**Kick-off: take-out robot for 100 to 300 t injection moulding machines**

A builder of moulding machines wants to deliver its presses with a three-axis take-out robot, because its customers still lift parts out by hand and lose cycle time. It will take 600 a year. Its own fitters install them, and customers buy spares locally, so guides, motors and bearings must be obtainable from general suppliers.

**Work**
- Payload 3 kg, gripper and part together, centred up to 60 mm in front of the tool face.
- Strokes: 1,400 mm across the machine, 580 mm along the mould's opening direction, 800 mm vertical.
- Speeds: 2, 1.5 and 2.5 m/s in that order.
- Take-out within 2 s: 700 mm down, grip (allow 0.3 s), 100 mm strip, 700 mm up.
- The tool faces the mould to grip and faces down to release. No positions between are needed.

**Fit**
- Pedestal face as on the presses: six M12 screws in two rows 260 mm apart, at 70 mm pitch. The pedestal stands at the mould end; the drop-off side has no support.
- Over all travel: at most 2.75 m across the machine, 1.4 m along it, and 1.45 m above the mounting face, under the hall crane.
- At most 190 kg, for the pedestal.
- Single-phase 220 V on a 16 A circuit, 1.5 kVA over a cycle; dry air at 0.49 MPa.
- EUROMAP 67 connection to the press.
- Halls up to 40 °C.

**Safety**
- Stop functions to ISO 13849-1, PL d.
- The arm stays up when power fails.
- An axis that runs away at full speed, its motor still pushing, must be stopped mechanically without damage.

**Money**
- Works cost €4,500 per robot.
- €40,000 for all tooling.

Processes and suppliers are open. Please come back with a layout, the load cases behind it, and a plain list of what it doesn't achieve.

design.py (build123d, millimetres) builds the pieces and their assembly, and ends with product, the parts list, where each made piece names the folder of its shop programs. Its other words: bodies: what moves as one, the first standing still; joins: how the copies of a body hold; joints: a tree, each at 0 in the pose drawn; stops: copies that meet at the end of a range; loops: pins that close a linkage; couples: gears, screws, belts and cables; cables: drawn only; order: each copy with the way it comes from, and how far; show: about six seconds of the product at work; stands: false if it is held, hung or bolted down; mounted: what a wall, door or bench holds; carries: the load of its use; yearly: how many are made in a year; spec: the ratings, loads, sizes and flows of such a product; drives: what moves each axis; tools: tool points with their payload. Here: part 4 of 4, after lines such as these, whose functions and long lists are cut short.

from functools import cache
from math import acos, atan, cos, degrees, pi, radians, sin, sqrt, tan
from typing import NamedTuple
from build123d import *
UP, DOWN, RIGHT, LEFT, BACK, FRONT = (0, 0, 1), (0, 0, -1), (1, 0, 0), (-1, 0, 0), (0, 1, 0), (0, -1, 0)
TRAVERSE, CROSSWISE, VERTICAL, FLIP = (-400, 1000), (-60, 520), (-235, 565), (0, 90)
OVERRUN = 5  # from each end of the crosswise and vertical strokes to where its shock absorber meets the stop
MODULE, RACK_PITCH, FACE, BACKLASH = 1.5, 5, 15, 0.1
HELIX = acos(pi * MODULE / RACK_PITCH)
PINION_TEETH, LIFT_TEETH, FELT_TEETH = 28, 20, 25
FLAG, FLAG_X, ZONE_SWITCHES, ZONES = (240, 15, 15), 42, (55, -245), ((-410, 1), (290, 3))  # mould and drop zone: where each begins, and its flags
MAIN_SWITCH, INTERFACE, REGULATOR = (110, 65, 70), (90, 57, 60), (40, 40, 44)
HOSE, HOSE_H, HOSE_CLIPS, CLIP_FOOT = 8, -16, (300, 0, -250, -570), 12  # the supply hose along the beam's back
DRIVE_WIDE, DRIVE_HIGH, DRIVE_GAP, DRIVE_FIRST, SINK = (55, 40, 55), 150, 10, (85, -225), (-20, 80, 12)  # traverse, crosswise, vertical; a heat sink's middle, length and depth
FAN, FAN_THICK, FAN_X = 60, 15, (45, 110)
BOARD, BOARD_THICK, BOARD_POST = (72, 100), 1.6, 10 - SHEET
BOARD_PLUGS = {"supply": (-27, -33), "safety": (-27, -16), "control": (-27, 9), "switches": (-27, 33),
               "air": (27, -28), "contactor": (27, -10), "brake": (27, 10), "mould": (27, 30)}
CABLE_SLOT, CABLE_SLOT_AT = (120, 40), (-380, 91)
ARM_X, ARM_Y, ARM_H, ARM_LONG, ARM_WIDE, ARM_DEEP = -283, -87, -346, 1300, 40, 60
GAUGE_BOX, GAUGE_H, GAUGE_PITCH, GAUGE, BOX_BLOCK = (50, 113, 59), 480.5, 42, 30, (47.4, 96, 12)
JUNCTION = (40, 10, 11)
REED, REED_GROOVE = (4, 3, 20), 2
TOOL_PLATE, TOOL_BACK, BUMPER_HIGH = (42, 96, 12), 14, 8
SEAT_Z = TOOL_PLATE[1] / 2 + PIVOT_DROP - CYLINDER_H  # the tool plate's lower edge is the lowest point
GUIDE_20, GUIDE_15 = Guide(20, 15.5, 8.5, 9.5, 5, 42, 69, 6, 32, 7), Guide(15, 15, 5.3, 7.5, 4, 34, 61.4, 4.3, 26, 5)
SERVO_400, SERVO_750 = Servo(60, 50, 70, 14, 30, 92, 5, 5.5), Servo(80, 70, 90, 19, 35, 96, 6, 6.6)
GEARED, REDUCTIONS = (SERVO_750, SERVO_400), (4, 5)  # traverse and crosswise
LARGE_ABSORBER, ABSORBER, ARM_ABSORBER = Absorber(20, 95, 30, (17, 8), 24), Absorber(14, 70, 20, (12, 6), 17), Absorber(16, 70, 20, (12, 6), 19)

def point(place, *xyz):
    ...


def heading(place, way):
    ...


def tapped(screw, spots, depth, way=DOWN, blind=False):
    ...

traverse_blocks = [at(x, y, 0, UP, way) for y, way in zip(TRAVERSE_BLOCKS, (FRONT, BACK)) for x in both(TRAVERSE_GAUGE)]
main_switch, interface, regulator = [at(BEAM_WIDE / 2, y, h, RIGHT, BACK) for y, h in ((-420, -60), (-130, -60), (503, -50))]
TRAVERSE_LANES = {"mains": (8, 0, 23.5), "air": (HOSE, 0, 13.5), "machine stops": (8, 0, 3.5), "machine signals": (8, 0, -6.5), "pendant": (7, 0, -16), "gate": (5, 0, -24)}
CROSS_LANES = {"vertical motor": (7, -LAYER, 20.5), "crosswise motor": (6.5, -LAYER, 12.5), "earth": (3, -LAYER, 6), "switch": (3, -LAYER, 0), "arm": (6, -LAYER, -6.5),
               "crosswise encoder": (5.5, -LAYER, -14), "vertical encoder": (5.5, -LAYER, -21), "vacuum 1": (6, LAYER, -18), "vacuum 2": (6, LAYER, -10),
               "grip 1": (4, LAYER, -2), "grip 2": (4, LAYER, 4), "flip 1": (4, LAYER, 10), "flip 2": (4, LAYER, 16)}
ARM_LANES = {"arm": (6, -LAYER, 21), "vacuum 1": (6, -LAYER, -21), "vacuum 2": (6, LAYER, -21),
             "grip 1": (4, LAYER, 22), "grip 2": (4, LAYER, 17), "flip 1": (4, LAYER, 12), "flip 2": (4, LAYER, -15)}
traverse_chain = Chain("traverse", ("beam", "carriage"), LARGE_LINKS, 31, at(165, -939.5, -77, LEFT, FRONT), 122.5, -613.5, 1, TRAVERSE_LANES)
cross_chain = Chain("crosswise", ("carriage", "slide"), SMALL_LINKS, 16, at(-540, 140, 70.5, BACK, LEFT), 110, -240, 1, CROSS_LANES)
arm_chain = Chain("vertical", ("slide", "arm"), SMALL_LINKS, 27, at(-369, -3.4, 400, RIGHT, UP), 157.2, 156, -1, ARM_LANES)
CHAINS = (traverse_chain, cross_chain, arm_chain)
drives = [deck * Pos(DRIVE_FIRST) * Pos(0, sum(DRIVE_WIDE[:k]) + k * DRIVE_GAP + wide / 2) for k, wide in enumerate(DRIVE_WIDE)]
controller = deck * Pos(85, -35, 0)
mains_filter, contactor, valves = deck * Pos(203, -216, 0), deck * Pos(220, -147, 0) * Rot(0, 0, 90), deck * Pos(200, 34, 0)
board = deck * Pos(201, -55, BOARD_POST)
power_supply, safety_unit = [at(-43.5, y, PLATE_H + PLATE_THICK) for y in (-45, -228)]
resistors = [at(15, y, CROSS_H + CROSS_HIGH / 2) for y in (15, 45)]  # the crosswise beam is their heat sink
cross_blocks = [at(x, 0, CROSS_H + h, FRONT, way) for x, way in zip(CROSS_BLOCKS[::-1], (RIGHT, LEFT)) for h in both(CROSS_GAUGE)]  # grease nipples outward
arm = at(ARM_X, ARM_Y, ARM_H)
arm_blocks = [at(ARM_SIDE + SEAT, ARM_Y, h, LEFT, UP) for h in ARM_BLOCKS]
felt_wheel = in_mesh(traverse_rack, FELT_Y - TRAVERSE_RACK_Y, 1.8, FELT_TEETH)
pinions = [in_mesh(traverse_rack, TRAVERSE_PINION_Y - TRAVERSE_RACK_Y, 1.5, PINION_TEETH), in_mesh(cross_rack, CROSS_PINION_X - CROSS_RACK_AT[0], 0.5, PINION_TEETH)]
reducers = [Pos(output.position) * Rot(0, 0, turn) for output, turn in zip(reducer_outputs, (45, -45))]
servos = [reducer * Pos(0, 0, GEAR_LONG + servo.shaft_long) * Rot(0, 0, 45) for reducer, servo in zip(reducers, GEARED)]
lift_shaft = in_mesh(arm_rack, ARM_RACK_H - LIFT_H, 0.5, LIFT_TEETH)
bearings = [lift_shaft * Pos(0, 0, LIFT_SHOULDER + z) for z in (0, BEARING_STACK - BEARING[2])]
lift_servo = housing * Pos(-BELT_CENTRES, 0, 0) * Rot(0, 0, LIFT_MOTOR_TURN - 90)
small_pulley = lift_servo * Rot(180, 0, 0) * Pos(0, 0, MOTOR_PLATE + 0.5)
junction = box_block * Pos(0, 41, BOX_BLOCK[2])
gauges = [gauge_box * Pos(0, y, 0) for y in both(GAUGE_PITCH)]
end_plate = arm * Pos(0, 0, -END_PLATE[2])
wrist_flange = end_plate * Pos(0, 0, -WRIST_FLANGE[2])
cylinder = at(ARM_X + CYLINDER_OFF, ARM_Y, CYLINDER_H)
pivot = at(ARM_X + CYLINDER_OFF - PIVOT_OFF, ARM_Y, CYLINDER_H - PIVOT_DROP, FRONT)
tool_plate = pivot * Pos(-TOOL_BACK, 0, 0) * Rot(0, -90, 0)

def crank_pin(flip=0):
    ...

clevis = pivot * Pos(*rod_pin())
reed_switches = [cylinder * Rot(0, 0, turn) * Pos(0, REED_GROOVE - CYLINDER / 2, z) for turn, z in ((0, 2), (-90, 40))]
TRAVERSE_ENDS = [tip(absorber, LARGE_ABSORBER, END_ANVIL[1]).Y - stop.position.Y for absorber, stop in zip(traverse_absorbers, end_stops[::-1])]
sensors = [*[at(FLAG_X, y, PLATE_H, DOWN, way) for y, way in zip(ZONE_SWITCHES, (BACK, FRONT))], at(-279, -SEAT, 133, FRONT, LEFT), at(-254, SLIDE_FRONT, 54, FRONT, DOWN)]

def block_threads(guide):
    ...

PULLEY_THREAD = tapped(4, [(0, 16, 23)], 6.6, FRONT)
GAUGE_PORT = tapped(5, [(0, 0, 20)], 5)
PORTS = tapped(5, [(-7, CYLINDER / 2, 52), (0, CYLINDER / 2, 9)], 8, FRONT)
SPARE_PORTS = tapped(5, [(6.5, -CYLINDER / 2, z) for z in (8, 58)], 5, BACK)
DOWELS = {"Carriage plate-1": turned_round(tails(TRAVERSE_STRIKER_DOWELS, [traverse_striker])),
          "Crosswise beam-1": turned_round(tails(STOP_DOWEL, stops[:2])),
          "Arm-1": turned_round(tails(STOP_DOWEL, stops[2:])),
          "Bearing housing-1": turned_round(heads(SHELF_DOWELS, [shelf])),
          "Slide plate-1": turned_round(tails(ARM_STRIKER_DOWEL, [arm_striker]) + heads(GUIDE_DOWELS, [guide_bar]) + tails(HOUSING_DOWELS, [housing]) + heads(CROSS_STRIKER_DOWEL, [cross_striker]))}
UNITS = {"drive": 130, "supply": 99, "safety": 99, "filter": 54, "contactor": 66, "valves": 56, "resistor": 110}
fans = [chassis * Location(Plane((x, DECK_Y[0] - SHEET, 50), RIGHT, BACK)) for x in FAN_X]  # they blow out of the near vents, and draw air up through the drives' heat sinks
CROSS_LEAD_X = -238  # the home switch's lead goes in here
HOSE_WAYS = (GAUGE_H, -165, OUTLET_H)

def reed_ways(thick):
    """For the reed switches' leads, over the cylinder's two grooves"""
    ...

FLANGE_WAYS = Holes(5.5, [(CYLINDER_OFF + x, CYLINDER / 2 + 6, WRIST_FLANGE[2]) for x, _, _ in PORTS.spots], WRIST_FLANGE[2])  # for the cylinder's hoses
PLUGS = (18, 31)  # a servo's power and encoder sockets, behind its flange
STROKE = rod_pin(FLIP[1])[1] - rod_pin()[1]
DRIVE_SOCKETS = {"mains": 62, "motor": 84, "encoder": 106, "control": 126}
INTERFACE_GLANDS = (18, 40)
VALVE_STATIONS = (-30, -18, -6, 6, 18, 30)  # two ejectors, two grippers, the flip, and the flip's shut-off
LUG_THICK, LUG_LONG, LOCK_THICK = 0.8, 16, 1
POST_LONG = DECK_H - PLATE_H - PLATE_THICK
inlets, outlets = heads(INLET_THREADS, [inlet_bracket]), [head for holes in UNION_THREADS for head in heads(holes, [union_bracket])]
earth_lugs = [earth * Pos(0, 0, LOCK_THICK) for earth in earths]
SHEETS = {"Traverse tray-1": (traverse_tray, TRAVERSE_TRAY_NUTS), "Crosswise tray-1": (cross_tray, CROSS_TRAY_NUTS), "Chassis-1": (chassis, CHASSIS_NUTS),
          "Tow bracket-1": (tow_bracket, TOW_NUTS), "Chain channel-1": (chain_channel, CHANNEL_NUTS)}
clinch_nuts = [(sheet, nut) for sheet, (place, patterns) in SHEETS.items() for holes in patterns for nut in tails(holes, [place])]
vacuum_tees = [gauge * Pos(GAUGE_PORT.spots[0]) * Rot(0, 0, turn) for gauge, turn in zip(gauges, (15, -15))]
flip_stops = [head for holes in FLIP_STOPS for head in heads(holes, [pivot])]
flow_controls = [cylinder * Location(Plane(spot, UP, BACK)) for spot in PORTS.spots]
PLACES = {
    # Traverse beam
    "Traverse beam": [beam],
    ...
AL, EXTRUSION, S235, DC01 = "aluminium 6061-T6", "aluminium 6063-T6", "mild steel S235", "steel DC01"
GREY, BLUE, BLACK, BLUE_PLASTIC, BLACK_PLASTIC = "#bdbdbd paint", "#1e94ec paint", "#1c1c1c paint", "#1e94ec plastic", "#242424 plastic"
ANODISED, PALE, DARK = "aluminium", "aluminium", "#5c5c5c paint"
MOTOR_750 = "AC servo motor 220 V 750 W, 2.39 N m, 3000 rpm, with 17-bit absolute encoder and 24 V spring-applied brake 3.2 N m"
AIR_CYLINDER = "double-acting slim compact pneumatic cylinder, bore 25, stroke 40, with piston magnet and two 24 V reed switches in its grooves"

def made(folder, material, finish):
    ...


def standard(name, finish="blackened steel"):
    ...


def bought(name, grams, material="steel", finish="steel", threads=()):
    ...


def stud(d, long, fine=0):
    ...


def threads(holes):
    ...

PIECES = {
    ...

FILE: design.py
    "Servo screw": standard("ISO4762 M5x16"),
    "Key": bought("parallel key DIN 6885 A 5 x 5 x 16", 3),
    "End washer": bought("shaft end washer 5.3 x 20 x 2", 5),
    "End screw, thread lock": standard("ISO7380 M5x12"),
    "Chassis post": bought("hexagon spacer M5 x 21, male and female", 8, "steel", "zinc steel", stud(5, 8) + threads(tapped(5, [(0, 0, POST_LONG)], 10))),
    "Chassis": made("chassis", "galvanised steel DX51D", "zinc steel"),
    "Chassis screw, thread lock": standard("ISO7380 M5x10"),
    "Traverse servo drive": bought("servo drive 220 V 750 W, 5 A, 16 A peak, with safe torque off, dynamic braking and its own blower", 1150, "PC", BLACK_PLASTIC),
    "Servo drive": bought("servo drive 220 V 400 W, 2.8 A, 9 A peak, with safe torque off and dynamic braking", 800, "PC", BLACK_PLASTIC),
    "Vertical servo drive": bought("servo drive 220 V 750 W, 5 A, 16 A peak, with safe torque off, braking resistor and its own blower", 1200, "PC", BLACK_PLASTIC),
    "Braking resistor": bought("aluminium-cased braking resistor 50 ohm 100 W with thermal cut-out", 130, "aluminium", "aluminium"),
    "Safety controller": bought("safety controller 24 V 4 W, category 4: two-channel inputs, delayed safe outputs and two relay contacts", 300, "PC", "yellow plastic"),
    "Power supply": bought("enclosed power supply 220 V to 24 V 3.2 A, with fuse", 300, "aluminium", "aluminium"),
    "Motion controller": bought("three-axis motion controller with inputs, outputs and the relay contacts of EUROMAP 67, 24 V 8 W", 400, "PC", "grey plastic"),
    "Mains filter": bought("mains filter 250 V 20 A", 200, "steel", "zinc steel"),
    "Contactor": bought("contactor with mirror contact, 2 poles 250 V 20 A, coil 24 V 3 W", 220, "PA6", "light grey plastic"),
    "Valve island": bought("valve island 24 V: two vacuum ejectors, each with supply and blow-off valve; two gripper valves; a closed-centre 5/3 valve behind a shut-off valve; pressure switch",
                           620, "aluminium", "aluminium"),
    "Unit screw, nylon patch": standard("ISO7380 M4x10"),
    "Lock washer": bought("serrated lock washer DIN 6798 A 4.3", 0.3, "steel", "zinc steel"),
    "Earth lug": bought("ring terminal lug M4 for 1.5 mm2", 1, "copper", "nickel"),
    "Earth screw": standard("ISO7380 M4x8"),
    "Fan": bought("fan 60 x 15, 24 V 3 W, 40 m3/h", 45, "PBT-GF30", BLACK_PLASTIC),
    "Fan screw": standard("ISO7380 M4x25"),
    "Chassis grommet": bought("edge grommet, EPDM, for a window 36 x 60", 2, "rubber", "black rubber"),
    "Board post": standard("STANDOFF M3x10", "zinc steel"),
    "Relay board": made("relay_board", "FR4", "green"),
    "Board screw, nylon patch": standard("ISO7380 M3x8"),
    "Hood": made("hood", "ABS V0", BLUE_PLASTIC),
    "Hood screw, nylon patch": standard("ISO7380 M4x10"),
    "Beam foot": made("beam_foot", AL, ANODISED),
    "Foot screw": standard("ISO4762 M6x25"),
    "Foot dowel": standard("ISO2338 6x24"),
    "Crosswise beam": made("crosswise_beam", EXTRUSION, ANODISED),
    "Root screw": standard("ISO4762 M6x16"),
    "Crosswise cap": made("crosswise_cap", AL, ANODISED),
    "Cap screw": standard("ISO4762 M4x12"),
    "Crosswise rail": bought("profile rail size 15 (HGR15), 820 long", 1190),
    "Crosswise rail screw": standard("ISO4762 M4x16"),
    "Crosswise rack": bought("helical rack, module 1.5, 15 x 20 x 700, hardened C45", 1470, "steel", "blackened steel"),
    "Crosswise tray": made("crosswise_tray", DC01, GREY),
    "Crosswise tray screw, thread lock": standard("ISO7380 M4x8"),
    "Guide block": bought("ball guide block size 15 (HGH15CA)", 180, threads=threads(block_threads(GUIDE_15))),
    "Block screw": standard("ISO4762 M4x12"),
    "Slide plate": made("slide_plate", AL, BLACK),
    "Guide bar": made("guide_bar", AL, ANODISED),
    "Guide bar screw": standard("ISO4762 M6x16"),
    "Crosswise striker": made("crosswise_striker", S235, "zinc steel"),
    "Crosswise striker screw": standard("ISO4762 M6x20"),
    "Crosswise shock absorber": bought("hydraulic emergency shock absorber M14 x 1.5 with lock nut, stroke 20, 70 J, for 30 kg", 75, "steel", "blackened steel", stud(14, ABSORBER.body)),
    "Vertical striker": made("vertical_striker", AL, ANODISED),
    "Vertical striker screw": standard("ISO4762 M6x35"),
    "Vertical shock absorber": bought("hydraulic emergency shock absorber M16 x 1.5 with lock nut, stroke 20, 90 J, for 20 kg", 100, "steel", "blackened steel", stud(16, ARM_ABSORBER.body)),
    "Bearing housing": made("bearing_housing", AL, ANODISED),
    "Motor plate": made("motor_plate", AL, BLACK),
    "Housing screw": standard("ISO4762 M5x50"),
    "Bearing outer ring": {"bought": "BEARING 6002"},
    "Bearing inner ring": {"bought": "BEARING 6002"},
    "Inner spacer": made("inner_spacer", "free-cutting steel 11SMnPb30", "blackened steel"),
    "Outer spacer": made("outer_spacer", "free-cutting steel 11SMnPb30", "blackened steel"),
    "Pinion shaft": made("pinion_shaft", "alloy steel 42CrMo4", "blackened steel"),
    "Vertical servo stator": bought(MOTOR_750, 2100, "aluminium", BLACK),
    "Vertical servo rotor": bought(MOTOR_750, 750),
    "Motor washer": bought("small washer ISO 7092 5.3 x 9 x 1", 0.3, "steel", "zinc steel"),
    "Motor key": bought("parallel key DIN 6885 A 6 x 6 x 16", 4),
    "Jack screw, nylon patch": standard("ISO4762 M5x80"),
    "Motor pulley": bought("timing pulley HTD 22-5M-15, flanged, bore 19 keyed", 130, "steel", "blackened steel", threads(PULLEY_THREAD)),
    "Pulley set screw, thread lock": standard("ISO4026 M4x6"),
    "Shaft pulley": bought("timing pulley HTD 44-5M-15, bore 15 keyed", 460, "steel", "blackened steel"),
    "Timing belt": bought("timing belt HTD 310-5M-15", 18, "rubber", "black rubber"),
    "Belt guard": made("belt_guard", DC01, BLACK),
    "Guard screw, thread lock": standard("ISO7380 M3x8"),
    "Reducer shelf": made("reducer_shelf", AL, BLACK),
    "Shelf screw, thread lock": standard("ISO4762 M6x16"),
    "Tow bracket": made("tow_bracket", DC01, BLACK),
    "Tow screw, thread lock": standard("ISO7380 M4x8"),
    "Chain channel": made("chain_channel", DC01, BLACK),
    "Channel screw, thread lock": standard("ISO7380 M4x8"),
    "Drive cover": made("drive_cover", "ABS V0", BLUE_PLASTIC),
    "Cover screw, nylon patch": standard("ISO7380 M3x8"),
    "Arm": made("arm", EXTRUSION, ANODISED),
    "Arm rail": bought("profile rail size 15 (HGR15), 1300 long", 1880),
    "Arm rail screw": standard("ISO4762 M4x16"),
    "Arm rack": bought("helical rack, module 1.5, 15 x 20 x 1000, hardened C45", 2100),
    "Upper end block": made("upper_end_block", AL, DARK),
    "Lower end block": made("lower_end_block", AL, DARK),
    "End block screw": standard("ISO4762 M4x20"),
    "Box block": made("box_block", AL, ANODISED),
    "Box block screw": standard("ISO4762 M4x12"),
    "Instrument box": made("instrument_box", DC01, BLUE),
    "Chain bracket": made("chain_bracket", DC01, BLACK),
    "Instrument box screw, thread lock": standard("ISO7380 M4x10"),
    "Hose grommet": bought("edge grommet, EPDM, for a window 46 x 24", 2, "rubber", "black rubber"),
    "Vacuum switch": bought("digital vacuum switch 30 x 30 with panel clips, 24 V", 40, "PBT-GF30", "#d6d5c4 plastic", threads(GAUGE_PORT)),
    "Vacuum tee": bought("push-in run tee M5 for 6 mm tube", 6, "brass", "nickel", stud(5, 3)),
    "Sensor junction": bought("sensor junction block, six keyed sockets, 24 V", 10, "PA6", "grey plastic"),
    "Junction screw": standard("ISO4762 M3x12"),
    "Connector box": made("connector_box", DC01, BLUE),
    "Box cheek": made("box_cheek", DC01, BLUE),
    "Union bracket": made("union_bracket", DC01, BLUE),
    "Connector box screw": standard("ISO4762 M4x10"),
    "Vacuum union": bought("bulkhead push-in union M12 x 1 for 6 mm tube", 14, "brass", "nickel", stud(12, 12, fine=1)),
    "Tool union": bought("bulkhead push-in union M10 x 1 for 4 mm tube", 10, "brass", "nickel", stud(10, 12)),
    "Tool socket": bought("keyed sensor socket M10 x 1, 24 V", 9, "brass", "nickel", stud(10, 12)),
    "Outlet plate": made("outlet_plate", "aluminium 5052-H32", ANODISED),
    "Blind grommet": bought("blind grommet, EPDM, for a window 19 x 16", 1.5, "rubber", "black rubber"),
    "Outlet screw": standard("ISO7380 M3x8"),
    "End plate": made("end_plate", AL, PALE),
    "Wrist flange": made("wrist_flange", AL, PALE),
    "Wrist screw": standard("ISO4762 M5x35"),
    "Cylinder barrel": bought(AIR_CYLINDER, 120, "aluminium", PALE, threads(PORTS) + threads(SPARE_PORTS)),
    "Cylinder piston": bought(AIR_CYLINDER, 45, "steel", "chrome", stud(6, 6)),
    "Reed switch": bought(AIR_CYLINDER, 2, "PBT-GF30", "light grey plastic"),
    "Tie screw": standard("ISO4762 M4x75"),
    "Flow control": bought("flow control elbow M5 for 4 mm tube", 8, "brass", "nickel", stud(5, 3)),
    "Port plug": bought("hexagon socket plug M5 x 4, pre-coated with sealing thread lock", 0.5, "steel", "blackened steel", stud(5, 4)),
    "Wrist body": made("wrist_body", AL, PALE),
    "Pivot bush": made("pivot_bush", "phosphor bronze", "bronze"),
    "Bumper screw": bought("stop screw M5 x 12, hexagon head with a 3 mm polyurethane pad", 4, "steel", "zinc steel", [{**stud(5, 9)[0], "from": [0, 0, 3]}]),
    "Bumper lock nut": standard("ISO4035 M5", "zinc steel"),
    "Flip bracket": made("flip_bracket", AL, PALE),
    "Pivot pin": bought("hardened dowel pin ISO 8734 8x32", 12.6),
    "Flip link": made("flip_link", "phosphor bronze", "bronze"),
    "Rod clevis": made("rod_clevis", "steel C45", "blackened steel"),
    "Link pin": bought("hardened dowel pin ISO 8734 6x14", 3.1),
    "Clevis pin": bought("hardened dowel pin ISO 8734 6x22", 4.9),
    "Slipper": made("slipper", "acetal (POM)", "white plastic"),
    "Tool plate": made("tool_plate", AL, PALE),
    "Tool plate screw": standard("ISO4762 M5x12"),
    "Large chain link": bought("self-supporting cable chain link 25 x 57 with lid", 46, "PA6-GF30", BLACK_PLASTIC),
    "Large fixed link": bought("cable chain end bracket 25 x 57, with eyes", 90, "PA6-GF30", BLACK_PLASTIC),
    "Large moving link": bought("cable chain end bracket 25 x 57, with pins", 90, "PA6-GF30", BLACK_PLASTIC),
    "Small chain link": bought("self-supporting cable chain link 18 x 50 with shelf", 21, "PA6-GF30", BLACK_PLASTIC),
    "Small fixed link": bought("cable chain end bracket 18 x 50, with eyes", 25, "PA6-GF30", BLACK_PLASTIC),
    "Small moving link": bought("cable chain end bracket 18 x 50, with pins", 25, "PA6-GF30", BLACK_PLASTIC),
    "Large cable clamp": bought("strain relief clip with rubber cell block for cable chain 25 x 57, six cells", 16, "rubber", "black rubber"),
    "Small cable clamp": bought("strain relief clip with rubber cell block for cable chain 18 x 50, thirteen cells", 9, "rubber", "black rubber"),
    "Arm cable clamp": bought("strain relief clip with rubber cell block for cable chain 18 x 50, seven cells", 10, "rubber", "black rubber"),
    "Chain screw, nylon patch": standard("ISO7380 M4x8"),
    "Chain stud": standard("STUD M4x12"),
    "Lock nut": standard("ISO10511 M4", "zinc steel"),
    "Clinch nut": standard("CLINCH M4", "zinc steel"),
}


def every(*names):
    return [f"{name}-{k + 1}" for name in names for k in range(len(PLACES[name]))]


def some(name, first, last):
    return [f"{name}-{k}" for k in range(first, last + 1)]


def place_of(copy):
    name, _, number = copy.rpartition("-")
    return PLACES[name][int(number) - 1]


def dowels_in(piece):
    return [f"Dowel-{k}" for k, owner in enumerate((owner for owner, pins in DOWELS.items() for _ in pins), 1) if owner == piece]


def stop_set(k):
    return [f"Stop block-{k}", *some("Stop screw", 2 * k - 1, 2 * k)]


def switch_set(k):
    return [f"Home switch-{k}", *some("Switch screw", 2 * k - 1, 2 * k)]


def geared(k, *names):
    """These pieces of the traverse drive (1) or the crosswise drive (2)."""
    return [f"Traverse {name.lower()}-1" if k == 1 else f"{name}-1" for name in names]


def drive_set(k):
    return [*geared(k, "Reducer case", "Servo stator"), *some("Reducer screw", 4 * k - 3, 4 * k), *some("Servo screw", 4 * k - 3, 4 * k)]


def chain_end(k):
    return [*every("Chain screw, nylon patch", "Lock nut")[2 * k - 2:2 * k], every("Large cable clamp", "Small cable clamp", "Arm cable clamp")[k - 1]]


def nuts_in(*sheets):
    return [f"Clinch nut-{k}" for k, (sheet, _) in enumerate(clinch_nuts, 1) if sheet in sheets]


def earth_set(k):
    return [f"Lock washer-{k}", f"Earth lug-{k}", f"Earth screw-{k}"]


def shaft_end(k):
    return [f"Key-{k}", f"End washer-{k}", f"End screw, thread lock-{k}"]


CHAIN_LINKS = dict(zip(("traverse", "crosswise", "vertical"), (every("Large chain link"), every("Small chain link")[:cross_chain.count], every("Small chain link")[cross_chain.count:])))
END_LINKS = [f"{size} {end} link-{k}" for size, k in (("Large", 1), ("Small", 1), ("Small", 2)) for end in ("fixed", "moving")]
BODIES = {
    "beam": ["Traverse beam-1"],
    "carriage": [
        *every("Carriage plate", "Traverse block", "Carriage screw", "Oiler block", "Oiler screw", "Oil nipple", "Felt axle, thread lock", "Chassis post", "Chassis", "Chassis screw, thread lock",
               "Servo drive", "Vertical servo drive", "Power supply", "Motion controller", "Mains filter", "Contactor", "Valve island", "Unit screw, nylon patch", "Chassis grommet", "Fan", "Fan screw",
               "Board post", "Relay board", "Board screw, nylon patch", "Hood", "Hood screw, nylon patch", "Beam foot", "Foot screw", "Foot dowel", "Crosswise beam", "Root screw", "Crosswise cap", "Cap screw",
               "Crosswise rail", "Crosswise rail screw", "Crosswise rack", "Crosswise tray", "Crosswise tray screw, thread lock", "Large moving link",
               "Traverse striker", "Traverse striker screw", "Traverse shock absorber", "Traverse servo drive", "Braking resistor", "Safety controller", "Anvil"),
        *drive_set(1), *some("Motor washer", 1, 4), *switch_set(1), *switch_set(2), *switch_set(3), *stop_set(1), *stop_set(2), *some("Rack screw", 31, 37), "Small fixed link-1",
        *chain_end(2), *chain_end(3), *earth_set(1), *earth_set(4), *some("Lock nut", 3, 10), *nuts_in("Crosswise tray-1", "Chassis-1"), *dowels_in("Carriage plate-1"), *dowels_in("Crosswise beam-1")],
    "slide": [
        *every("Slide plate", "Guide block", "Block screw", "Guide bar", "Guide bar screw", "Bearing housing", "Motor plate", "Housing screw", "Bearing outer ring", "Outer spacer", "Vertical servo stator",
               "Timing belt", "Belt guard", "Guard screw, thread lock", "Reducer shelf", "Shelf screw, thread lock", "Tow bracket", "Tow screw, thread lock", "Chain channel", "Channel screw, thread lock",
               "Drive cover", "Cover screw, nylon patch", "Jack screw, nylon patch", "Crosswise striker", "Crosswise striker screw", "Crosswise shock absorber",
               "Vertical striker", "Vertical striker screw", "Vertical shock absorber"), *nuts_in("Tow bracket-1", "Chain channel-1"), *dowels_in("Slide plate-1"), *dowels_in("Bearing housing-1"),
        *drive_set(2), *some("Servo screw", 9, 12), *some("Motor washer", 5, 8), *switch_set(4), *earth_set(3), "Small moving link-1", "Small fixed link-2", *chain_end(4), *chain_end(5)],
    "arm": [
        *every("Arm", "Arm rail", "Arm rail screw", "Upper end block", "Lower end block", "End block screw", "Box block", "Box block screw", "Instrument box", "Chain bracket", "Chain stud", "Hose grommet",
               "Instrument box screw, thread lock", "Vacuum switch", "Connector box", "Box cheek", "Union bracket", "Connector box screw", "Tool union", "Tool socket", "Outlet plate", "Outlet screw", "End plate",
               "Wrist flange", "Wrist screw", "Cylinder barrel", "Tie screw", "Flow control", "Port plug", "Wrist body", "Pivot bush", "Bumper screw", "Bumper lock nut",
               "Vacuum tee", "Sensor junction", "Junction screw", "Vacuum union", "Blind grommet", "Reed switch"),
        "Arm rack-1", *some("Rack screw", 21, 30), *stop_set(3), *stop_set(4), *dowels_in("Arm-1"), "Small moving link-2", *chain_end(6), *some("Lock washer", 5, 6)],
    "tool": every("Flip bracket", "Pivot pin", "Tool plate", "Tool plate screw", "Link pin"),
    "piston": every("Cylinder piston", "Rod clevis", "Clevis pin", "Slipper"),
    "flip link": ["Flip link-1"],
    "felt wheel": ["Felt wheel-1"],
    "traverse pinion": ["Pinion-1", "Traverse reducer output-1", *shaft_end(1)],
    "crosswise pinion": ["Pinion-2", "Reducer output-1", *shaft_end(2)],
    "vertical pinion": [*every("Pinion shaft", "Bearing inner ring", "Inner spacer", "Shaft pulley"), *shaft_end(3)],
    "traverse rotor": [*geared(1, "Servo rotor", "Reducer input"), "Motor key-1"],
    "crosswise rotor": [*geared(2, "Servo rotor", "Reducer input"), "Key-4"],
    "vertical rotor": [*every("Vertical servo rotor", "Motor pulley", "Pulley set screw, thread lock"), "Motor key-2"],
    **{chain.body(k): [copy] for chain in CHAINS for k, copy in enumerate(CHAIN_LINKS[chain.axis])}}


def hinge(name, on, place, **more):
    return {"name": name, "type": "hinge", "on": on, "moves": name, "at": place.position, "axis": heading(place, UP), **more}


def slide(name, on, moves, place, way, stroke):
    return {"name": name, "type": "slide", "on": on, "moves": moves, "at": place.position, "axis": way, "range": stroke}


JOINTS = [
    slide("traverse", "beam", "carriage", traverse_blocks[0] * Pos(0, 0, 10), FRONT, TRAVERSE),
    slide("crosswise", "carriage", "slide", cross_blocks[0] * Pos(0, 0, 10), LEFT, CROSSWISE),
    slide("vertical", "slide", "arm", arm_blocks[0] * Pos(0, 0, 10), DOWN, VERTICAL),
    hinge("flip", "arm", pivot, moves="tool", range=FLIP),
    slide("piston", "arm", "piston", cylinder, UP, (0, STROKE)),
    hinge("flip link", "piston", clevis),
    hinge("felt wheel", "carriage", felt_wheel * Pos(0, 0, 10)),
    hinge("traverse pinion", "carriage", reducers[0]), hinge("traverse rotor", "carriage", servos[0]),
    hinge("crosswise pinion", "slide", reducers[1]), hinge("crosswise rotor", "slide", servos[1]),
    hinge("vertical pinion", "slide", bearings[0]), hinge("vertical rotor", "slide", small_pulley),
    *[hinge(chain.body(k), chain.body(k - 1), place, range=(-0.05 - bend, chain.size.swing - bend), limp=True)
      for chain in CHAINS for k, (place, bend) in enumerate(zip(chain.links(), chain.bends()))]]


def rolling(teeth):
    """Degrees that a pinion turns for each millimetre of rack."""
    return 360 / (teeth * RACK_PITCH)


COUPLES = [
    {"follows": "traverse pinion", "drive": "traverse", "ratio": rolling(PINION_TEETH), "between": ["Pinion-1", "Traverse rack-1"]},
    {"follows": "traverse rotor", "drive": "traverse pinion", "ratio": REDUCTIONS[0], "between": geared(1, "Reducer input", "Reducer output"), "unit": True},
    {"follows": "felt wheel", "drive": "traverse", "ratio": rolling(FELT_TEETH), "between": ["Felt wheel-1", "Traverse rack-1"]},
    {"follows": "crosswise pinion", "drive": "crosswise", "ratio": rolling(PINION_TEETH), "between": ["Pinion-2", "Crosswise rack-1"]},
    {"follows": "crosswise rotor", "drive": "crosswise pinion", "ratio": REDUCTIONS[1], "between": geared(2, "Reducer input", "Reducer output"), "unit": True},
    {"follows": "vertical pinion", "drive": "vertical", "ratio": rolling(LIFT_TEETH), "between": ["Pinion shaft-1", "Arm rack-1"]},
    {"follows": "vertical rotor", "drive": "vertical pinion", "between": ["Motor pulley-1", "Shaft pulley-1"], "belt": "Timing belt-1"}]


def put(way, *copies, travel=60):
    return {"put": list(copies), "from": way, "travel": travel}


def fit(*copies, travel=40):
    """Steps that bring each copy down its own z axis; like copies that come the same way share a step."""
    steps = {}
    for copy in copies:
        way = tuple(round(c, 4) + 0.0 for c in heading(place_of(copy), UP))
        steps.setdefault((copy.rpartition("-")[0], way), put(way, travel=travel))["put"].append(copy)
    return list(steps.values())


def group(name, first, *steps):
    return {"group": name, "steps": [{"put": first}, *steps]}


def geared_drive(k, key, washers=()):
    """The pinion goes on its reducer on the bench, and is wound into mesh along its helix; the motor follows."""
    lead = PINION_TEETH * RACK_PITCH / tan(HELIX)
    return [group(f"reducer {k}", geared(k, "Reducer case", "Reducer output", "Reducer input"), put(heading(pinions[k - 1], RIGHT), f"Key-{k}"), put(DOWN, f"Pinion-{k}"), *fit(*shaft_end(k)[1:])),
            {"put": [f"@reducer {k}"], "path": [[0, 0, FACE + 1], [0, 0, 120]], "lead": lead, "at": pinions[k - 1].position},
            *fit(*some("Reducer screw", 4 * k - 3, 4 * k), travel=100),
            group(f"servo {k}", geared(k, "Servo stator", "Servo rotor"), put(heading(servos[k - 1], RIGHT), key)),
            put(UP, f"@servo {k}"), *fit(*washers, *some("Servo screw", 4 * k - 3, 4 * k), travel=110)]


STRIKER_DOWEL, *SLIDE_DOWELS = dowels_in("Slide plate-1")  # the vertical striker's goes in once the arm's rack has passed
ORDER = [
    # Traverse beam
    {"put": ["Traverse beam-1"]}, put(BACK, "Nut bar-1", travel=540), put(BACK, "Nut bar-2", travel=280),
    *fit(*every("Beam cap", "Traverse rail", "Traverse rail screw")), *fit("Traverse rack-1", *some("Rack screw", 1, 20)),
    *[put(UP, flag) for flag in every("Zone flag")], *fit(*every("Flag screw, thread lock", "Main switch", "Interface socket", "Filter regulator", "Hose clip", "Supply screw, nylon patch", "Mains inlet")),
    group("traverse tray", ["Traverse tray-1"], *fit(*nuts_in("Traverse tray-1"))), put(RIGHT, "@traverse tray"), *fit(*earth_set(2)),
    *fit(*every("Traverse tray screw, thread lock", "Inlet bracket", "Inlet screw", "Pendant socket", "Gate socket")),
    put(UP, "Large fixed link-1", travel=120), *fit(*chain_end(1)),
    # Carriage
    put(BACK, *some("Traverse block", 1, 2), travel=900), put(BACK, *some("Traverse block", 3, 4), travel=650),
    *fit(*every("End stop", "End stop screw", "End anvil")),
    group("traverse striker", ["Traverse striker-1"], *fit(*every("Traverse shock absorber"))),
    group("carriage", ["Carriage plate-1"], *fit(*dowels_in("Carriage plate-1")), put(DOWN, "@traverse striker"), *fit(*every("Traverse striker screw"), *switch_set(1), *switch_set(2))),
    put(UP, "@carriage"), *fit(*every("Carriage screw")),
    group("oiler", ["Oiler block-1"], put(DOWN, "Felt wheel-1"), *fit("Felt axle, thread lock-1", "Oil nipple-1")),
    {"put": ["@oiler"], "path": [[-4, 0, 0], [0, -30, 0], [0, 0, 60]]}, *fit(*every("Oiler screw")),
    *geared_drive(1, "Motor key-1", some("Motor washer", 1, 4)),
    # Crosswise beam
    group("crosswise tray", ["Crosswise tray-1"], *fit(*nuts_in("Crosswise tray-1"))),
    group("crosswise beam", ["Crosswise beam-1"], put(DOWN, "Beam foot-1"), put(LEFT, "Crosswise cap-1"), put(BACK, "@crosswise tray"),
          *fit(*every("Root screw", "Cap screw", "Crosswise tray screw, thread lock", "Crosswise rail", "Crosswise rail screw", "Crosswise rack"), *some("Rack screw", 31, 37)),
          *fit(*dowels_in("Crosswise beam-1"), *stop_set(1), *stop_set(2), "Anvil-1", *switch_set(3)), put(UP, "Small fixed link-1", travel=150), *fit(*chain_end(3))),
    put(UP, "@crosswise beam"), *fit(*every("Foot dowel", "Foot screw"), travel=150),
    # Crosswise carriage with the vertical drive
    put(LEFT, *some("Guide block", 1, 2), travel=730), put(LEFT, *some("Guide block", 3, 4), travel=640),
    group("bearing housing", ["Bearing housing-1"], put(BACK, "Bearing outer ring-1", "Bearing inner ring-1"), put(BACK, "Outer spacer-1"), put(BACK, "Inner spacer-1"),
          put(BACK, "Bearing outer ring-2", "Bearing inner ring-2"), *fit(*dowels_in("Bearing housing-1")), put(DOWN, "Reducer shelf-1"), *fit(*every("Shelf screw, thread lock"))),
    group("chain channel", ["Chain channel-1"], *fit(*nuts_in("Chain channel-1"))),
    group("vertical motor", ["Motor plate-1"], put(FRONT, "Vertical servo stator-1", "Vertical servo rotor-1"), *fit(*some("Motor washer", 5, 8), *some("Servo screw", 9, 12), travel=150),
          put(heading(lift_servo, RIGHT), "Motor key-2"), *fit("Motor pulley-1", "Pulley set screw, thread lock-1"),
          put(UP, "@chain channel"), *fit(*every("Channel screw, thread lock")), put(FRONT, "Small fixed link-2"), *fit(*chain_end(5))),
    group("crosswise striker", ["Crosswise striker-1"], put(LEFT, "Crosswise shock absorber-1", travel=80), put(RIGHT, "Crosswise shock absorber-2", travel=100)),
    group("slide", ["Slide plate-1"], *fit(*SLIDE_DOWELS), put(FRONT, "Guide bar-1"), *fit(*every("Guide bar screw")),
          put(BACK, "@crosswise striker"), *fit(*every("Crosswise striker screw")), put(BACK, "@bearing housing"),
          put(BACK, "@vertical motor", travel=150), *fit(*every("Housing screw"), travel=60), put(FRONT, "Pinion shaft-1", travel=100),
          {"put": ["Key-3"], "path": [heading(lift_shaft, RIGHT) * 3.5, [0, 40, 0]]},
          # With the motor shifted in, the belt is laid round the flanged pulley and the plain one slid into it; the jack screw then tensions it
          {"put": ["Timing belt-1"], "in_place": "wound"}, *fit("Shaft pulley-1", *shaft_end(3)[1:]), *fit("Jack screw, nylon patch-1", travel=100)),
    put(FRONT, "@slide", travel=180), *fit(*some("Block screw", 1, 16)),
    group("tow bracket", ["Tow bracket-1"], *fit(*nuts_in("Tow bracket-1"), travel=60), put(DOWN, "Small moving link-1"), *fit(*chain_end(4))),
    put(BACK, "@tow bracket", travel=90), *fit(*every("Tow screw, thread lock"), *earth_set(3)),
    *geared_drive(2, "Key-4"), put(UP, "Belt guard-1", travel=200), *fit(*every("Guard screw, thread lock")),
    # Arm and wrist
    group("cylinder", ["Cylinder barrel-1", "Cylinder piston-1"], *fit(*every("Flow control", "Port plug")), *fit(*every("Reed switch"), travel=80)),
    group("crosshead", ["Rod clevis-1"], put(DOWN, "Flip link-1"), *fit("Clevis pin-1"), put(FRONT, "Slipper-1"), put(BACK, "Slipper-2")),
    *[group(f"bumper {k}", [f"Bumper screw-{k}"], put(heading(place, DOWN), f"Bumper lock nut-{k}")) for k, place in enumerate(flip_stops, 1)],
    group("wrist", ["Wrist body-1"], put(FRONT, "Pivot bush-1"), put(BACK, "Pivot bush-2"), put(DOWN, "@crosshead"), put(LEFT, "@bumper 1"), put(DOWN, "@bumper 2"),
          put(UP, "@cylinder", travel=90), *fit("Wrist flange-1", *every("Tie screw"), travel=90), put(DOWN, "Flip bracket-1"),
          *fit(*every("Pivot pin", "Link pin", "Tool plate", "Tool plate screw"))),
    group("instrument box", ["Instrument box-1"], put(FRONT, *every("Vacuum switch")), *fit(*every("Vacuum tee"), travel=60)),
    group("outlet", ["Outlet plate-1"], *fit("Blind grommet-1")),
    group("connector box", ["Connector box-1"], put(LEFT, "Box cheek-1"), put(RIGHT, "Union bracket-1"), put(RIGHT, "Box cheek-2"), *fit(*every("Vacuum union", "Tool union", "Tool socket"))),
    group("chain bracket", ["Chain bracket-1"], put(FRONT, *every("Chain stud"))),
    group("arm", ["Arm-1"], *fit(*every("Arm rail", "Arm rail screw"), "Arm rack-1", *some("Rack screw", 21, 30), *dowels_in("Arm-1"), *stop_set(3), *stop_set(4)),
          put(DOWN, "Guide block-6", travel=600), put(DOWN, "Guide block-5", travel=420),
          *fit(*every("Upper end block", "Lower end block", "End block screw", "Box block", "Box block screw", "Sensor junction", "Junction screw")), put(FRONT, "@outlet"), *fit(*every("Outlet screw")),
          put(FRONT, "@instrument box"), put(LEFT, "@chain bracket"), *fit(*every("Instrument box screw, thread lock", "Hose grommet")), put(BACK, "Small moving link-2"), *fit(*chain_end(6)),
          put(FRONT, "@connector box"), *fit(*some("Lock washer", 5, 6), *every("Connector box screw"), travel=90), put(DOWN, "End plate-1"), put(DOWN, "@wrist"), *fit(*every("Wrist screw"), travel=200)),
    put(RIGHT, "@arm", travel=120), *fit(*some("Block screw", 17, 24), *switch_set(4), STRIKER_DOWEL),
    group("vertical striker", ["Vertical striker-1"], *fit(*every("Vertical shock absorber"))), put(FRONT, "@vertical striker", travel=140), *fit(*every("Vertical striker screw")),
    # Control gear, chains and covers. Cables and hoses have no step: they are laid in before the chains' clamps and the covers are closed
    group("control gear", ["Chassis-1"], *fit(*nuts_in("Chassis-1"), "Chassis grommet-1"), put(DOWN, *every("Board post")), put(DOWN, "Large moving link-1"),
          *fit(*chain_end(2), *earth_set(1), *every("Fan", "Fan screw"), *some("Lock nut", 3, 10)),
          *fit(*every("Traverse servo drive", "Servo drive", "Vertical servo drive", "Motion controller", "Mains filter", "Contactor", "Valve island"), *every("Unit screw, nylon patch")[8:],
               *every("Relay board", "Board screw, nylon patch"))),
    *fit(*every("Power supply", "Safety controller", "Braking resistor"), *some("Unit screw, nylon patch", 1, 8), *earth_set(4)),
    *fit(*every("Chassis post")), put(UP, "@control gear", travel=200), *fit(*every("Chassis screw, thread lock")),
    *[{"put": [copy], "in_place": "opened"} for links in CHAIN_LINKS.values() for copy in links],  # each chain comes in one length, and snaps into its two end links
    put(FRONT, "Drive cover-1", travel=110), *fit(*every("Cover screw, nylon patch"), travel=20), put(UP, "Hood-1", travel=260), *fit(*every("Hood screw, nylon patch"))]

def run(body, *stations):
    """Cable points on one body, from stations (x, y, h, direction)."""
    return [[body, (x, y, SEAT_Z + h), Vector(way).normalized()] for x, y, h, way in stations]


def on(body, place, spot, way):
    return [[body, point(place, *spot), heading(place, way)]]


def backward(points):
    return [[body, spot, -Vector(way)] for body, spot, way in points[::-1]]


def bundled(points, k):
    """Strand k of seven in a round bundle along these points."""
    side, strand = Vector(BACK), []
    for body, spot, way in points:
        if strand and (turn := strand[-1][2].cross(way)).length > 1e-6:
            side = side.rotate(Axis((0, 0, 0), turn), strand[-1][2].get_angle(way))
        strand.append([body, Vector(spot) + side.rotate(Axis((0, 0, 0), way), 60 * k) * (6.2 if k else 0), way])
    return strand


def through(chain, line):
    """A line's lane in a cable chain."""
    _, y, z = chain.lanes[line]
    links = [spot for k, place in enumerate(chain.links()) for spot in on(chain.body(k), place, (chain.size.pitch / 2, y, z), RIGHT)]
    return on(chain.bodies[0], chain.fixed_end(), (0, y, z), RIGHT) + links + on(chain.bodies[1], chain.moving_end(), (chain.size.end, y, z), RIGHT)


def cable(d, finish, *parts):
    return {"d": d, "finish": finish, "through": [spot for part in parts for spot in part]}


def terminal(place, unit, high, end, y=0):
    return on("carriage", place, (end * (UNITS[unit] / 2 - 5), y, high - 10), UP)


def drive_socket(place, name):
    return on("carriage", place, (UNITS["drive"] / 2 + 6, 11.5, DRIVE_SOCKETS[name]), RIGHT)


def motor_socket(body, place, servo, k):
    return on(body, place, (servo.flange / 2 + 9, 0, PLUGS[k]), LEFT)


def board_plug(name):
    return on("carriage", board, (*BOARD_PLUGS[name], BOARD_THICK), UP)


def jumper(d, finish, start, end, *stations):
    return cable(d, finish, start, run("carriage", *stations), backward(end))


def to_slide(line):
    """From the hood along the inside of the crosswise beam, out through its slot and round the chain."""
    _, y, z = CROSS_LANES[line]
    x = CABLE_SLOT_AT[0] + 1.7 * z
    inside = (31 + 0.8 * z, CABLE_SLOT_AT[1] + y, LEFT)
    return (run("carriage", (108, *inside), (x + 70, *inside), (x, 57, 86 + y, (-1, 0.9, -0.15))) + through(cross_chain, line)
            + run("slide", (-231 - y, cross_chain.place.position.Y + z, 210, UP)))


def from_drive(place, name, x):
    spot = drive_socket(place, name)
    h = spot[0][1].Z - SEAT_Z
    return spot + run("carriage", (x, spot[0][1].Y + 28, h, BACK), (x, -20, h - 12, BACK))


def from_controller(y):
    return terminal(controller, "drive", 120, 1, y) + run("carriage", (149 + y / 2, -14 + y / 2, 198, BACK), (152 + y, 8, 170, DOWN))


def from_valve(station, x):
    spot = on("carriage", valves, (x, VALVE_STATIONS[station], 48), UP)
    return spot + run("carriage", (spot[0][1].X - 21, spot[0][1].Y, 136, LEFT))


def to_arm(line):
    rise = run("slide", (-229, 105, 272, (0, -0.8, 1)), (-238, 45, 305, (-0.3, -1, 0.1)), (-285, 0, 313, (-1, -0.1, 0.2)), (-326, -5, 326, (-1, 0, 0.45)))
    return to_slide(line) + bundled(rise, list(ARM_LANES).index(line)) + through(arm_chain, line)


DOWN_THE_ARM = run("arm", (-308, -143, GAUGE_H, RIGHT), (ARM_X - 1, -121, GAUGE_H, (0.2, 1, 0)), (ARM_X, -108, GAUGE_H, BACK), (ARM_X + 1.5, ARM_Y, GAUGE_H - 30, DOWN), (ARM_X + 1.5, ARM_Y, -135, DOWN))
OUT_TO_BOX = DOWN_THE_ARM + run("arm", (ARM_X, -111, HOSE_WAYS[1], FRONT))
OUT_TO_WRIST = DOWN_THE_ARM + run("arm", (ARM_X + 1.5, ARM_Y, -300, DOWN))


def into_tee(tee):
    return [station for x in (27, 13) for station in on("arm", tee, (x, 0, 8), LEFT)]


def to_union(k, outlet):
    return bundled(OUT_TO_BOX, k) + on("arm", outlets[outlet], (0, 0, -12), UP)


def to_cylinder(k, port):
    x, y, _ = FLANGE_WAYS.spots[port]
    return bundled(OUT_TO_WRIST, k) + on("arm", arm, (x - 1, 17, 0), DOWN) + on("arm", end_plate, (x, y, 0), DOWN) + on("arm", flow_controls[port], (10, 0, 6), LEFT)


def to_hood(line, finish, start, x, y, *end):
    """A line from the beam's back, through the traverse chain and up through the deck at x, y."""
    return cable(TRAVERSE_LANES[line][0], finish, start, through(traverse_chain, line), run("carriage", (x, y, 78, UP)), *end)


def controller_socket(z, y=0):
    return on("carriage", controller, (UNITS["drive"] / 2, y, z), RIGHT)


def safety_terminal(end, y):
    return terminal(safety_unit, "safety", 114, end, y)


def drive_top(k, x):
    return on("carriage", drives[k], (x, 8, DRIVE_HIGH), UP)


def junction_socket(x):
    return on("arm", junction, (x, -JUNCTION[1] / 2, JUNCTION[2] / 2), FRONT)


POWER, SIGNAL, AIR, EARTH = "black rubber", "dark grey rubber", "#202020 plastic", "green plastic"
drive_earths = [on("carriage", drive, (UNITS["drive"] / 2, -8, 45), RIGHT) for drive in drives]
mains_gland = on("beam", main_switch, (-MAIN_SWITCH[0] / 2 - 16, -19, 20), LEFT)
machine_glands = [on("beam", interface, (-INTERFACE[0] / 2 - 16, 17, z), LEFT) + run("beam", *[(100 + z, y, -21, FRONT) for y in (-340, -490)], (130, -660, h, FRONT))
                  for z, h in zip(INTERFACE_GLANDS, (-62, -50))]
CABLES = [
    # Mains, air, the moulding machine's two cables, pendant and fence gate
    to_hood("mains", POWER, mains_gland + run("beam", (120, -660, -84, FRONT)), 172, -162, run("carriage", (176, -192, 122, FRONT)), backward(terminal(mains_filter, "filter", 40, -1))),
    to_hood("air", AIR, on("beam", regulator, (-REGULATOR[0] / 2 - 15, 12, REGULATOR[2] / 2), LEFT) + run("beam", *[(105.2, y, HOSE_H, FRONT) for y in HOSE_CLIPS], (125, -680, -73, FRONT)),
            170, -138, run("carriage", (215, -80, 138, BACK), (205, -25, 143, BACK)), on("carriage", valves, (-3, VALVE_STATIONS[0], 48), DOWN)),
    to_hood("machine stops", SIGNAL, machine_glands[0], 182, -161, run("carriage", (176, -205, 172, (-0.3, -1, 0.3)), (130, -240, 182, LEFT), (34, -240, 182, LEFT)), backward(safety_terminal(1, -13))),
    to_hood("machine signals", SIGNAL, machine_glands[1], 182, -148, run("carriage", (198, -106, 158, BACK), (190, -68, 160, BACK)), backward(controller_socket(95))),
    to_hood("pendant", SIGNAL, on("beam", inlets[0], (0, 0, -12), DOWN), 190, -138, run("carriage", (204, -98, 150, BACK), (200, -66, 152, BACK)), backward(controller_socket(86))),
    to_hood("gate", SIGNAL, on("beam", inlets[1], (0, 0, -12), DOWN), 191, -168, run("carriage", (186, -205, 164, (-0.3, -1, 0.3)), (135, -231, 174, LEFT), (28, -231, 174, LEFT)), backward(safety_terminal(1, -3))),
    # The beam's own earth
    cable(3, EARTH, mains_gland, run("beam", (112, -600, -60, FRONT)), on("beam", earth_lugs[1], (LUG_LONG, 0, 2.2), LEFT)),
    # Mains and earth under the hood
    jumper(3, EARTH, terminal(mains_filter, "filter", 40, -1, 14), on("carriage", earth_lugs[0], (LUG_LONG, 0, 2.2), RIGHT), (196, -150, 112, BACK)),
    jumper(3, EARTH, terminal(mains_filter, "filter", 40, 1, 14), drive_earths[0], (205, -206, 120, LEFT)),
    jumper(3, EARTH, terminal(mains_filter, "filter", 40, 1, 14), on("carriage", earth_lugs[3], (LUG_LONG, 0, 2.2), RIGHT), (210, -170, 160, BACK), (210, -40, 172, BACK)),
    *[jumper(3, EARTH, a, b, (170, (a[0][1].Y + b[0][1].Y) / 2, 111, BACK)) for a, b in zip(drive_earths, drive_earths[1:])],
    jumper(5, POWER, terminal(mains_filter, "filter", 40, 1), terminal(contactor, "contactor", 62, -1), (222, -192, 141, BACK)),
    jumper(4, POWER, terminal(mains_filter, "filter", 40, 1, -14), terminal(power_supply, "supply", 97, 1, -8), (170, -234, 160, LEFT), (30, -234, 164, LEFT), (12, -200, 164, BACK), (12, -90, 160, BACK)),
    *[jumper(5, POWER, terminal(contactor, "contactor", 62, 1, y), drive_socket(drive, "mains"), (192, 0.8 * drive.position.Y - 16, 144 - 0.8 * y, (-1, 0.008 * (drive.position.Y + 120), -0.2))) for drive, y in zip(drives, (-10, 0, 10))],
    *[jumper(5, POWER, drive_top(k, 28 + 10 * k), on("carriage", resistors[k], (UNITS["resistor"] / 2, 0, 12), RIGHT), (108 + 8 * k, drives[k].position.Y + 28, 234, BACK), (108 + 8 * k, -40, 230, BACK)) for k in (0, 1)],
    # 24 V and signals under the hood
    *[jumper(4, SIGNAL, controller_socket(104, y), drive_socket(drive, "control"), (x, -52, 182, FRONT), *[(x, drive.position.Y + 32, 192, FRONT)] * (y >= 0))
      for drive, x, y in zip(drives, (186, 181, 174), (5, 0, -5))],
    jumper(3, POWER, terminal(power_supply, "supply", 97, -1, 8), terminal(controller, "drive", 120, -1, 5), (-60, -34, 172, (1, 0, 0.4)), (8, -30, 196, RIGHT)),
    jumper(3, POWER, terminal(power_supply, "supply", 97, -1, -8), safety_terminal(-1, 13), (-90, -90, 166, FRONT), (-90, -190, 170, FRONT)),
    *[jumper(3, POWER, safety_terminal(-1, -13), on("carriage", fan, (-20, -FAN / 2, 10), FRONT), (-66, -250, 170, RIGHT), (fan.position.X - 40, -252, 164, RIGHT)) for fan in fans],
    *[jumper(4, finish, controller_socket(z, y), board_plug(name)) for name, finish, z, y in
      (("supply", POWER, 68, -5), ("control", SIGNAL, 48, -5), ("switches", SIGNAL, 48, 5), ("mould", SIGNAL, 58, 0))],
    jumper(5, SIGNAL, controller_socket(77), on("carriage", valves, (16, VALVE_STATIONS[2], 56), UP), (205, 0, 150, (0.4, 1, 0))),
    jumper(3, SIGNAL, on("carriage", sensors[0], (-23, 0, 5), LEFT), on("carriage", controller, (-UNITS["drive"] / 2, 4, 40), LEFT),
           (FLAG_X, -22, 23, FRONT), (FLAG_X, -35, 36, UP), (26, -30, 54, LEFT), (10, -20, 64, UP)),
    jumper(3, SIGNAL, on("carriage", sensors[1], (-23, 0, 5), LEFT), on("carriage", controller, (-UNITS["drive"] / 2, -4, 40), LEFT),
           (FLAG_X, -208, 23, BACK), (FLAG_X, -195, 36, UP), (26, -180, 54, (-1, 1, 0)), (4, -115, 57, BACK), (5, -85, 80, (0.3, 0.7, 1)), (11, -55, 102, BACK)),
    # The stop circuit: pendant stop, reset and status; both channels of safe torque off, looped through the drives; the relay board; the contactor's mirror contact
    jumper(5, SIGNAL, safety_terminal(1, 6), terminal(controller, "drive", 120, -1, -5), (10, -190, 196, BACK), (10, -66, 200, BACK)),
    jumper(4, SIGNAL, safety_terminal(1, 13), drive_top(0, -58), (8, -204, 234, (1, 0.7, 0.3))),
    *[jumper(4, SIGNAL, drive_top(k, -50), drive_top(k + 1, -58), (31, drives[k].position.Y + 37, 240, BACK)) for k in (0, 1)],
    jumper(4, SIGNAL, safety_terminal(1, -19), board_plug("safety"), (34, -250, 190, RIGHT), (150, -246, 190, RIGHT), (198, -190, 178, BACK), (188, -104, 150, (-0.2, 1, -0.5))),
    jumper(3, SIGNAL, safety_terminal(1, 19), terminal(contactor, "contactor", 62, -1, -12), (12, -222, 186, (0.6, -0.6, 0.5)), (40, -230, 194, RIGHT), (165, -230, 186, RIGHT)),
    jumper(3, POWER, board_plug("contactor"), terminal(contactor, "contactor", 62, 1, -15), (232, -95, 142, FRONT)),
    jumper(3, POWER, board_plug("brake"), drive_socket(drives[2], "motor")),
    jumper(3, POWER, board_plug("air"), on("carriage", valves, (16, VALVE_STATIONS[5], 56), UP), (232, -40, 132, BACK), (226, 40, 142, BACK)),
    # Motors and encoders, and the crosswise carriage's own earth
    *[cable(d, finish, from_drive(drives[0], name, 192)[:2], run("carriage", (192, -50, 150 + 13 * k, BACK), (155, -13, 150 + 13 * k, LEFT), (-5, -13, 150 + 13 * k, LEFT)), motor_socket("carriage", servos[0], SERVO_750, k))
      for k, (d, finish, name) in enumerate(((7, POWER, "motor"), (5.5, SIGNAL, "encoder")))],
    *[cable(CROSS_LANES[f"crosswise {name}"][0], finish, from_drive(drives[1], name, 185), to_slide(f"crosswise {name}"), run("slide", (-230, 96, 286 + 13 * k, (0, -0.5, 1))), motor_socket("slide", servos[1], SERVO_400, k))
      for k, (finish, name) in enumerate(((POWER, "motor"), (SIGNAL, "encoder")))],
    *[cable(CROSS_LANES[f"vertical {name}"][0], finish, from_drive(drives[2], name, 178), to_slide(f"vertical {name}"),
            run("slide", (-234, 118 + 3 * y + 18, 242, FRONT), (-238, 28 + y, 202, FRONT), (-268, y, 190, LEFT), (-328, y, 190, LEFT)), motor_socket("slide", lift_servo, SERVO_750, k))
      for k, (finish, name, y) in enumerate(((POWER, "motor", -6), (SIGNAL, "encoder", -19)))],
    cable(3, EARTH, drive_earths[2], run("carriage", (170, -70, 111, BACK), (165, -20, 108, BACK)), to_slide("earth"), run("slide", (-240, 126, 228, (-1, -0.8, 0))), on("slide", earth_lugs[2], (LUG_LONG, 0, 2.2), LEFT)),
    # Home switches of the crosswise and vertical axes
    cable(3, SIGNAL, from_controller(-5), run("carriage", (108, 24, 135, LEFT), (CROSS_LEAD_X + 16, 24, 135, LEFT), (CROSS_LEAD_X, 5, 135, FRONT)), on("carriage", sensors[2], (-23, 0, 7), RIGHT)),
    cable(3, SIGNAL, from_controller(0), to_slide("switch"), run("slide", (-224, 115, 230, FRONT), (-226, -5, 203, FRONT), (-226, -25, 180, DOWN), (-224, -40, 102, DOWN)),
          on("slide", sensors[3], (-20, 6, 6), FRONT)),
    # The arm's signal cable, two vacuum lines by way of their switches' tees, two gripper lines and the two hoses of the flip cylinder
    cable(6, SIGNAL, from_controller(5), to_arm("arm"), run("arm", (ARM_X - GAUGE_BOX[0] / 2, -137, GAUGE_H + 3, RIGHT)), backward(junction_socket(0))),
    *[cable(6, AIR, from_valve(k, -16), to_arm(f"vacuum {k + 1}"), into_tee(tee)) for k, tee in enumerate(vacuum_tees)],
    *[cable(6, AIR, on("arm", vacuum_tees[k], (0, 0, 18), UP), to_union(strand, k)[2:]) for k, strand in enumerate((4, 1))],
    *[cable(4, AIR, from_valve(2 + k, -16), to_arm(f"grip {k + 1}"), to_union(2 + k, 2 + k)) for k in (0, 1)],
    *[cable(4, AIR, from_valve(4, -20 + 10 * k), to_arm(f"flip {k + 1}"), to_cylinder(5 + k, k)) for k in (0, 1)],
    # From the junction to the vacuum switches, the tool sockets and the reed switches
    *[cable(3, SIGNAL, junction_socket(x), on("arm", gauge, (-9, y, 20), DOWN)) for gauge, x, y in zip(gauges, (11, 8), (10, -10))],
    *[cable(3, SIGNAL, junction_socket(x), to_union(0, outlet)[1:]) for outlet, x in ((4, -7), (5, -4))],
    *[cable(2.5, SIGNAL, junction_socket(x), OUT_TO_WRIST[1:], on("arm", arm, (0.9 * spot[0], spot[1], 0), DOWN), on("arm", wrist_flange, (*spot[:2], 0), DOWN), on("arm", switch, (0, -2, REED[2]), DOWN))
      for switch, spot, x in zip(reed_switches, reed_ways(0).spots, (15, 18))]]


def cycle(*moves):
    steps, pose = [], {"traverse": 0, "crosswise": 0, "vertical": 0, "flip": 0}
    for seconds, targets in moves:
        count = max(round(2 * abs(targets.get(chain.axis, pose[chain.axis]) - pose[chain.axis]) / chain.size.pitch) for chain in CHAINS)
        clock = [seconds * acos(1 - 2 * k / count) / pi for k in range(count + 1)]
        for k in range(1, count + 1):
            move = {axis: pose[axis] + (end - pose[axis]) * k / count for axis, end in targets.items()}
            for chain in (chain for chain in CHAINS if chain.axis in targets):
                bends = zip(chain.bends(move[chain.axis]), chain.bends())
                move |= {chain.body(n): round(now - drawn, 3) for n, (now, drawn) in enumerate(bends) if 0 < n < chain.count - 1}
            steps.append({"move": move, "seconds": round(clock[k] - clock[k - 1], 4), "steady": True})
        pose |= targets
    return steps


product = {
    "name": "Three-axis servo take-out robot for injection moulding machines",
    "yearly": 600,
    "pieces": PIECES,
    "bodies": BODIES,
    "joins": [
        *[[cap, "Traverse beam-1", "weld"] for cap in every("Beam cap")],  # MIG, ground flush
        *[[bar, "Traverse beam-1", "weld"] for bar in every("Nut bar")],  # two plug welds each, ground flush
        *[[cheek, other, "weld"] for cheek in every("Box cheek") for other in ("Connector box-1", "Union bracket-1")],  # TIG, the corners ground
        *[[switch, "Instrument box-1", "snap"] for switch in every("Vacuum switch")],
        *[[chain_end(k)[-1], link, "clamp"] for k, link in enumerate(END_LINKS, 1)],
        *[[nut, sheet, "press"] for sheet in SHEETS for nut in nuts_in(sheet)],
        *[[post, "Chassis-1", "press"] for post in every("Board post")], *[[shank, "Chain bracket-1", "press"] for shank in every("Chain stud")],
        *[[bush, "Wrist body-1", "press"] for bush in every("Pivot bush")],
        *[[dowel, "Carriage plate-1", "press"] for dowel in every("Foot dowel")],
        *[[dowel, piece, "press"] for piece in DOWELS for dowel in dowels_in(piece)],
        ["Pivot pin-1", "Flip bracket-1", "press"], ["Link pin-1", "Flip bracket-1", "press"], ["Clevis pin-1", "Rod clevis-1", "press"]],
    "joints": JOINTS,
    "stops": [  # a slide's range is its working stroke; its shock absorbers meet their stops only in an overrun
        {"joint": "traverse", "at": TRAVERSE_ENDS[0], "between": ["Traverse shock absorber-1", "End anvil-2"]},
        {"joint": "traverse", "at": TRAVERSE_ENDS[1], "between": ["Traverse shock absorber-2", "End anvil-1"]},
        {"joint": "crosswise", "at": CROSSWISE[0] - OVERRUN, "between": ["Crosswise shock absorber-1", "Stop block-1"]},
        {"joint": "crosswise", "at": CROSSWISE[1] + OVERRUN, "between": ["Crosswise shock absorber-2", "Anvil-1"]},
        {"joint": "vertical", "at": VERTICAL[0] - OVERRUN, "between": ["Stop block-3", "Vertical shock absorber-1"]},
        {"joint": "vertical", "at": VERTICAL[1] + OVERRUN, "between": ["Stop block-4", "Vertical shock absorber-2"]},
        *[{"joint": "flip", "at": end, "between": ["Tool plate-1", screw]} for end, screw in zip(FLIP, every("Bumper screw"))]],
    "loops": [
        {"between": ["flip link", "tool"], "at": point(pivot, *crank_pin()), "axis": FRONT},
        *[{"between": [chain.body(chain.count - 1), chain.bodies[1]], "at": chain.moving_end().position, "axis": heading(chain.place, UP)} for chain in CHAINS]],
    "couples": COUPLES,
    "drives": [
        {"joint": "traverse", "by": geared(1, "Servo stator", "Servo rotor"), "rated": 345, "peak": 1035, "speed": 2000},  # 750 W at 3430 rpm: 2.09 N m x 4 on 22.3 mm, less 7 %
        {"joint": "crosswise", "by": geared(2, "Servo stator", "Servo rotor"), "rated": 265, "peak": 795, "speed": 1500},  # 1.27 N m x 5 on 22.3 mm, less 7 %, up to 1400 mm/s
        {"joint": "vertical", "by": ["Vertical servo stator-1", "Vertical servo rotor-1"], "rated": 285, "peak": 855, "speed": 2500, "brake": True},  # 2.39 N m x 2 on 15.9 mm, less 5 %
        {"joint": "flip", "by": ["Cylinder barrel-1", "Cylinder piston-1"], "rated": 2.9, "peak": 3.1, "speed": 225}],  # at 0.49 MPa with the plate flat, where it is least; upright, 7.1
    "tools": [{"on": "Tool plate-1", "at": point(tool_plate, 0, 0, TOOL_PLATE[2]), "payload_kg": 3}],
    # Rails: 220 V AC, 7 A over a cycle and 17 A with all three motors at rated power, from the inlet through main switch, C16 breaker and 20 A filter to the 24 V supply,
    # and through the contactor to the three drives (16, 9 and 16 A peak out). The traverse and crosswise drives brake into the two resistors, the vertical one into its own.
    # 24 V DC, 3.2 A, from that supply to both controllers, relay board, valves, fans and switches. Air at 0.49 MPa from the filter regulator to the valve island.
    # Each motor and encoder has its own cable from its drive, the motor's with an earth core. The brake's pair runs in the vertical motor's cable, from relay K3 of the board.
    # The beam is earthed from the main switch; the chassis, the crosswise beam with its resistors, the three drives and, through the chain, the crosswise carriage from the filter.
    # The robot works behind a fence. Its gate, the moulding machine's guards and the stop buttons of pendant and machine reach the safety controller on two pulsed channels each.
    # When one opens, the drives brake; 0.3 s later both channels of their safe torque off and the board's K1 and K2 drop, and with these the contactor, the brake and the flip's shut-off valve.
    # The vacuum stays on. The safety controller's two contacts stop the machine; it resets from the pendant, and only if K1, K2 and the contactor read back as open.
    # The mould may close only through K4 (the controller's permit) and K5 (arm up, or outside the machine) in series; the controller reads K3 to K5 back at each switching.
    # The arm may go down only on a zone's signal: the first zone switch alone is on over the mould, and the second over the drop zone, so a broken lead forbids it.
    # The four switches have their own leads to the controller. Vacuum switches, reed switches and tool sockets plug into the junction on the arm's signal cable.
    "cables": CABLES,
    "order": ORDER,
    # Up, over the mould, down, grip, strip, up, out past the gate with the wrist flat, down to the conveyor, up, and back
    "show": cycle((0.4, {"vertical": -225}), (0.6, {"traverse": -347, "crosswise": 240}), (0.7, {"vertical": 420}), (0.3, {"crosswise": 320}), (0.3, {"crosswise": 240}), (0.7, {"vertical": -225}),
                  (1.1, {"traverse": 700, "flip": 90}), (0.55, {"vertical": 200}), (0.55, {"vertical": -225}), (0.9, {"traverse": 0, "crosswise": 0, "flip": 0}), (0.4, {"vertical": 0})),
    "carries": [{"on": ["Tool plate-1"], "newtons": 30}],
    "stands": False,
    "mounted": ["Traverse beam-1"],  # on the moulding machine's pedestal, by six M12 into the nut bars
    "spec": {"grams": 163000, "volts": 220, "watts": 1500,
             "flows": [{"of": "air", "bar": 4.9, "in": point(regulator, REGULATOR[0] / 2 + 13, 12, REGULATOR[2] / 2), "out": point(outlets[2], 0, 0, 9), "bore": 2.5}]},
}
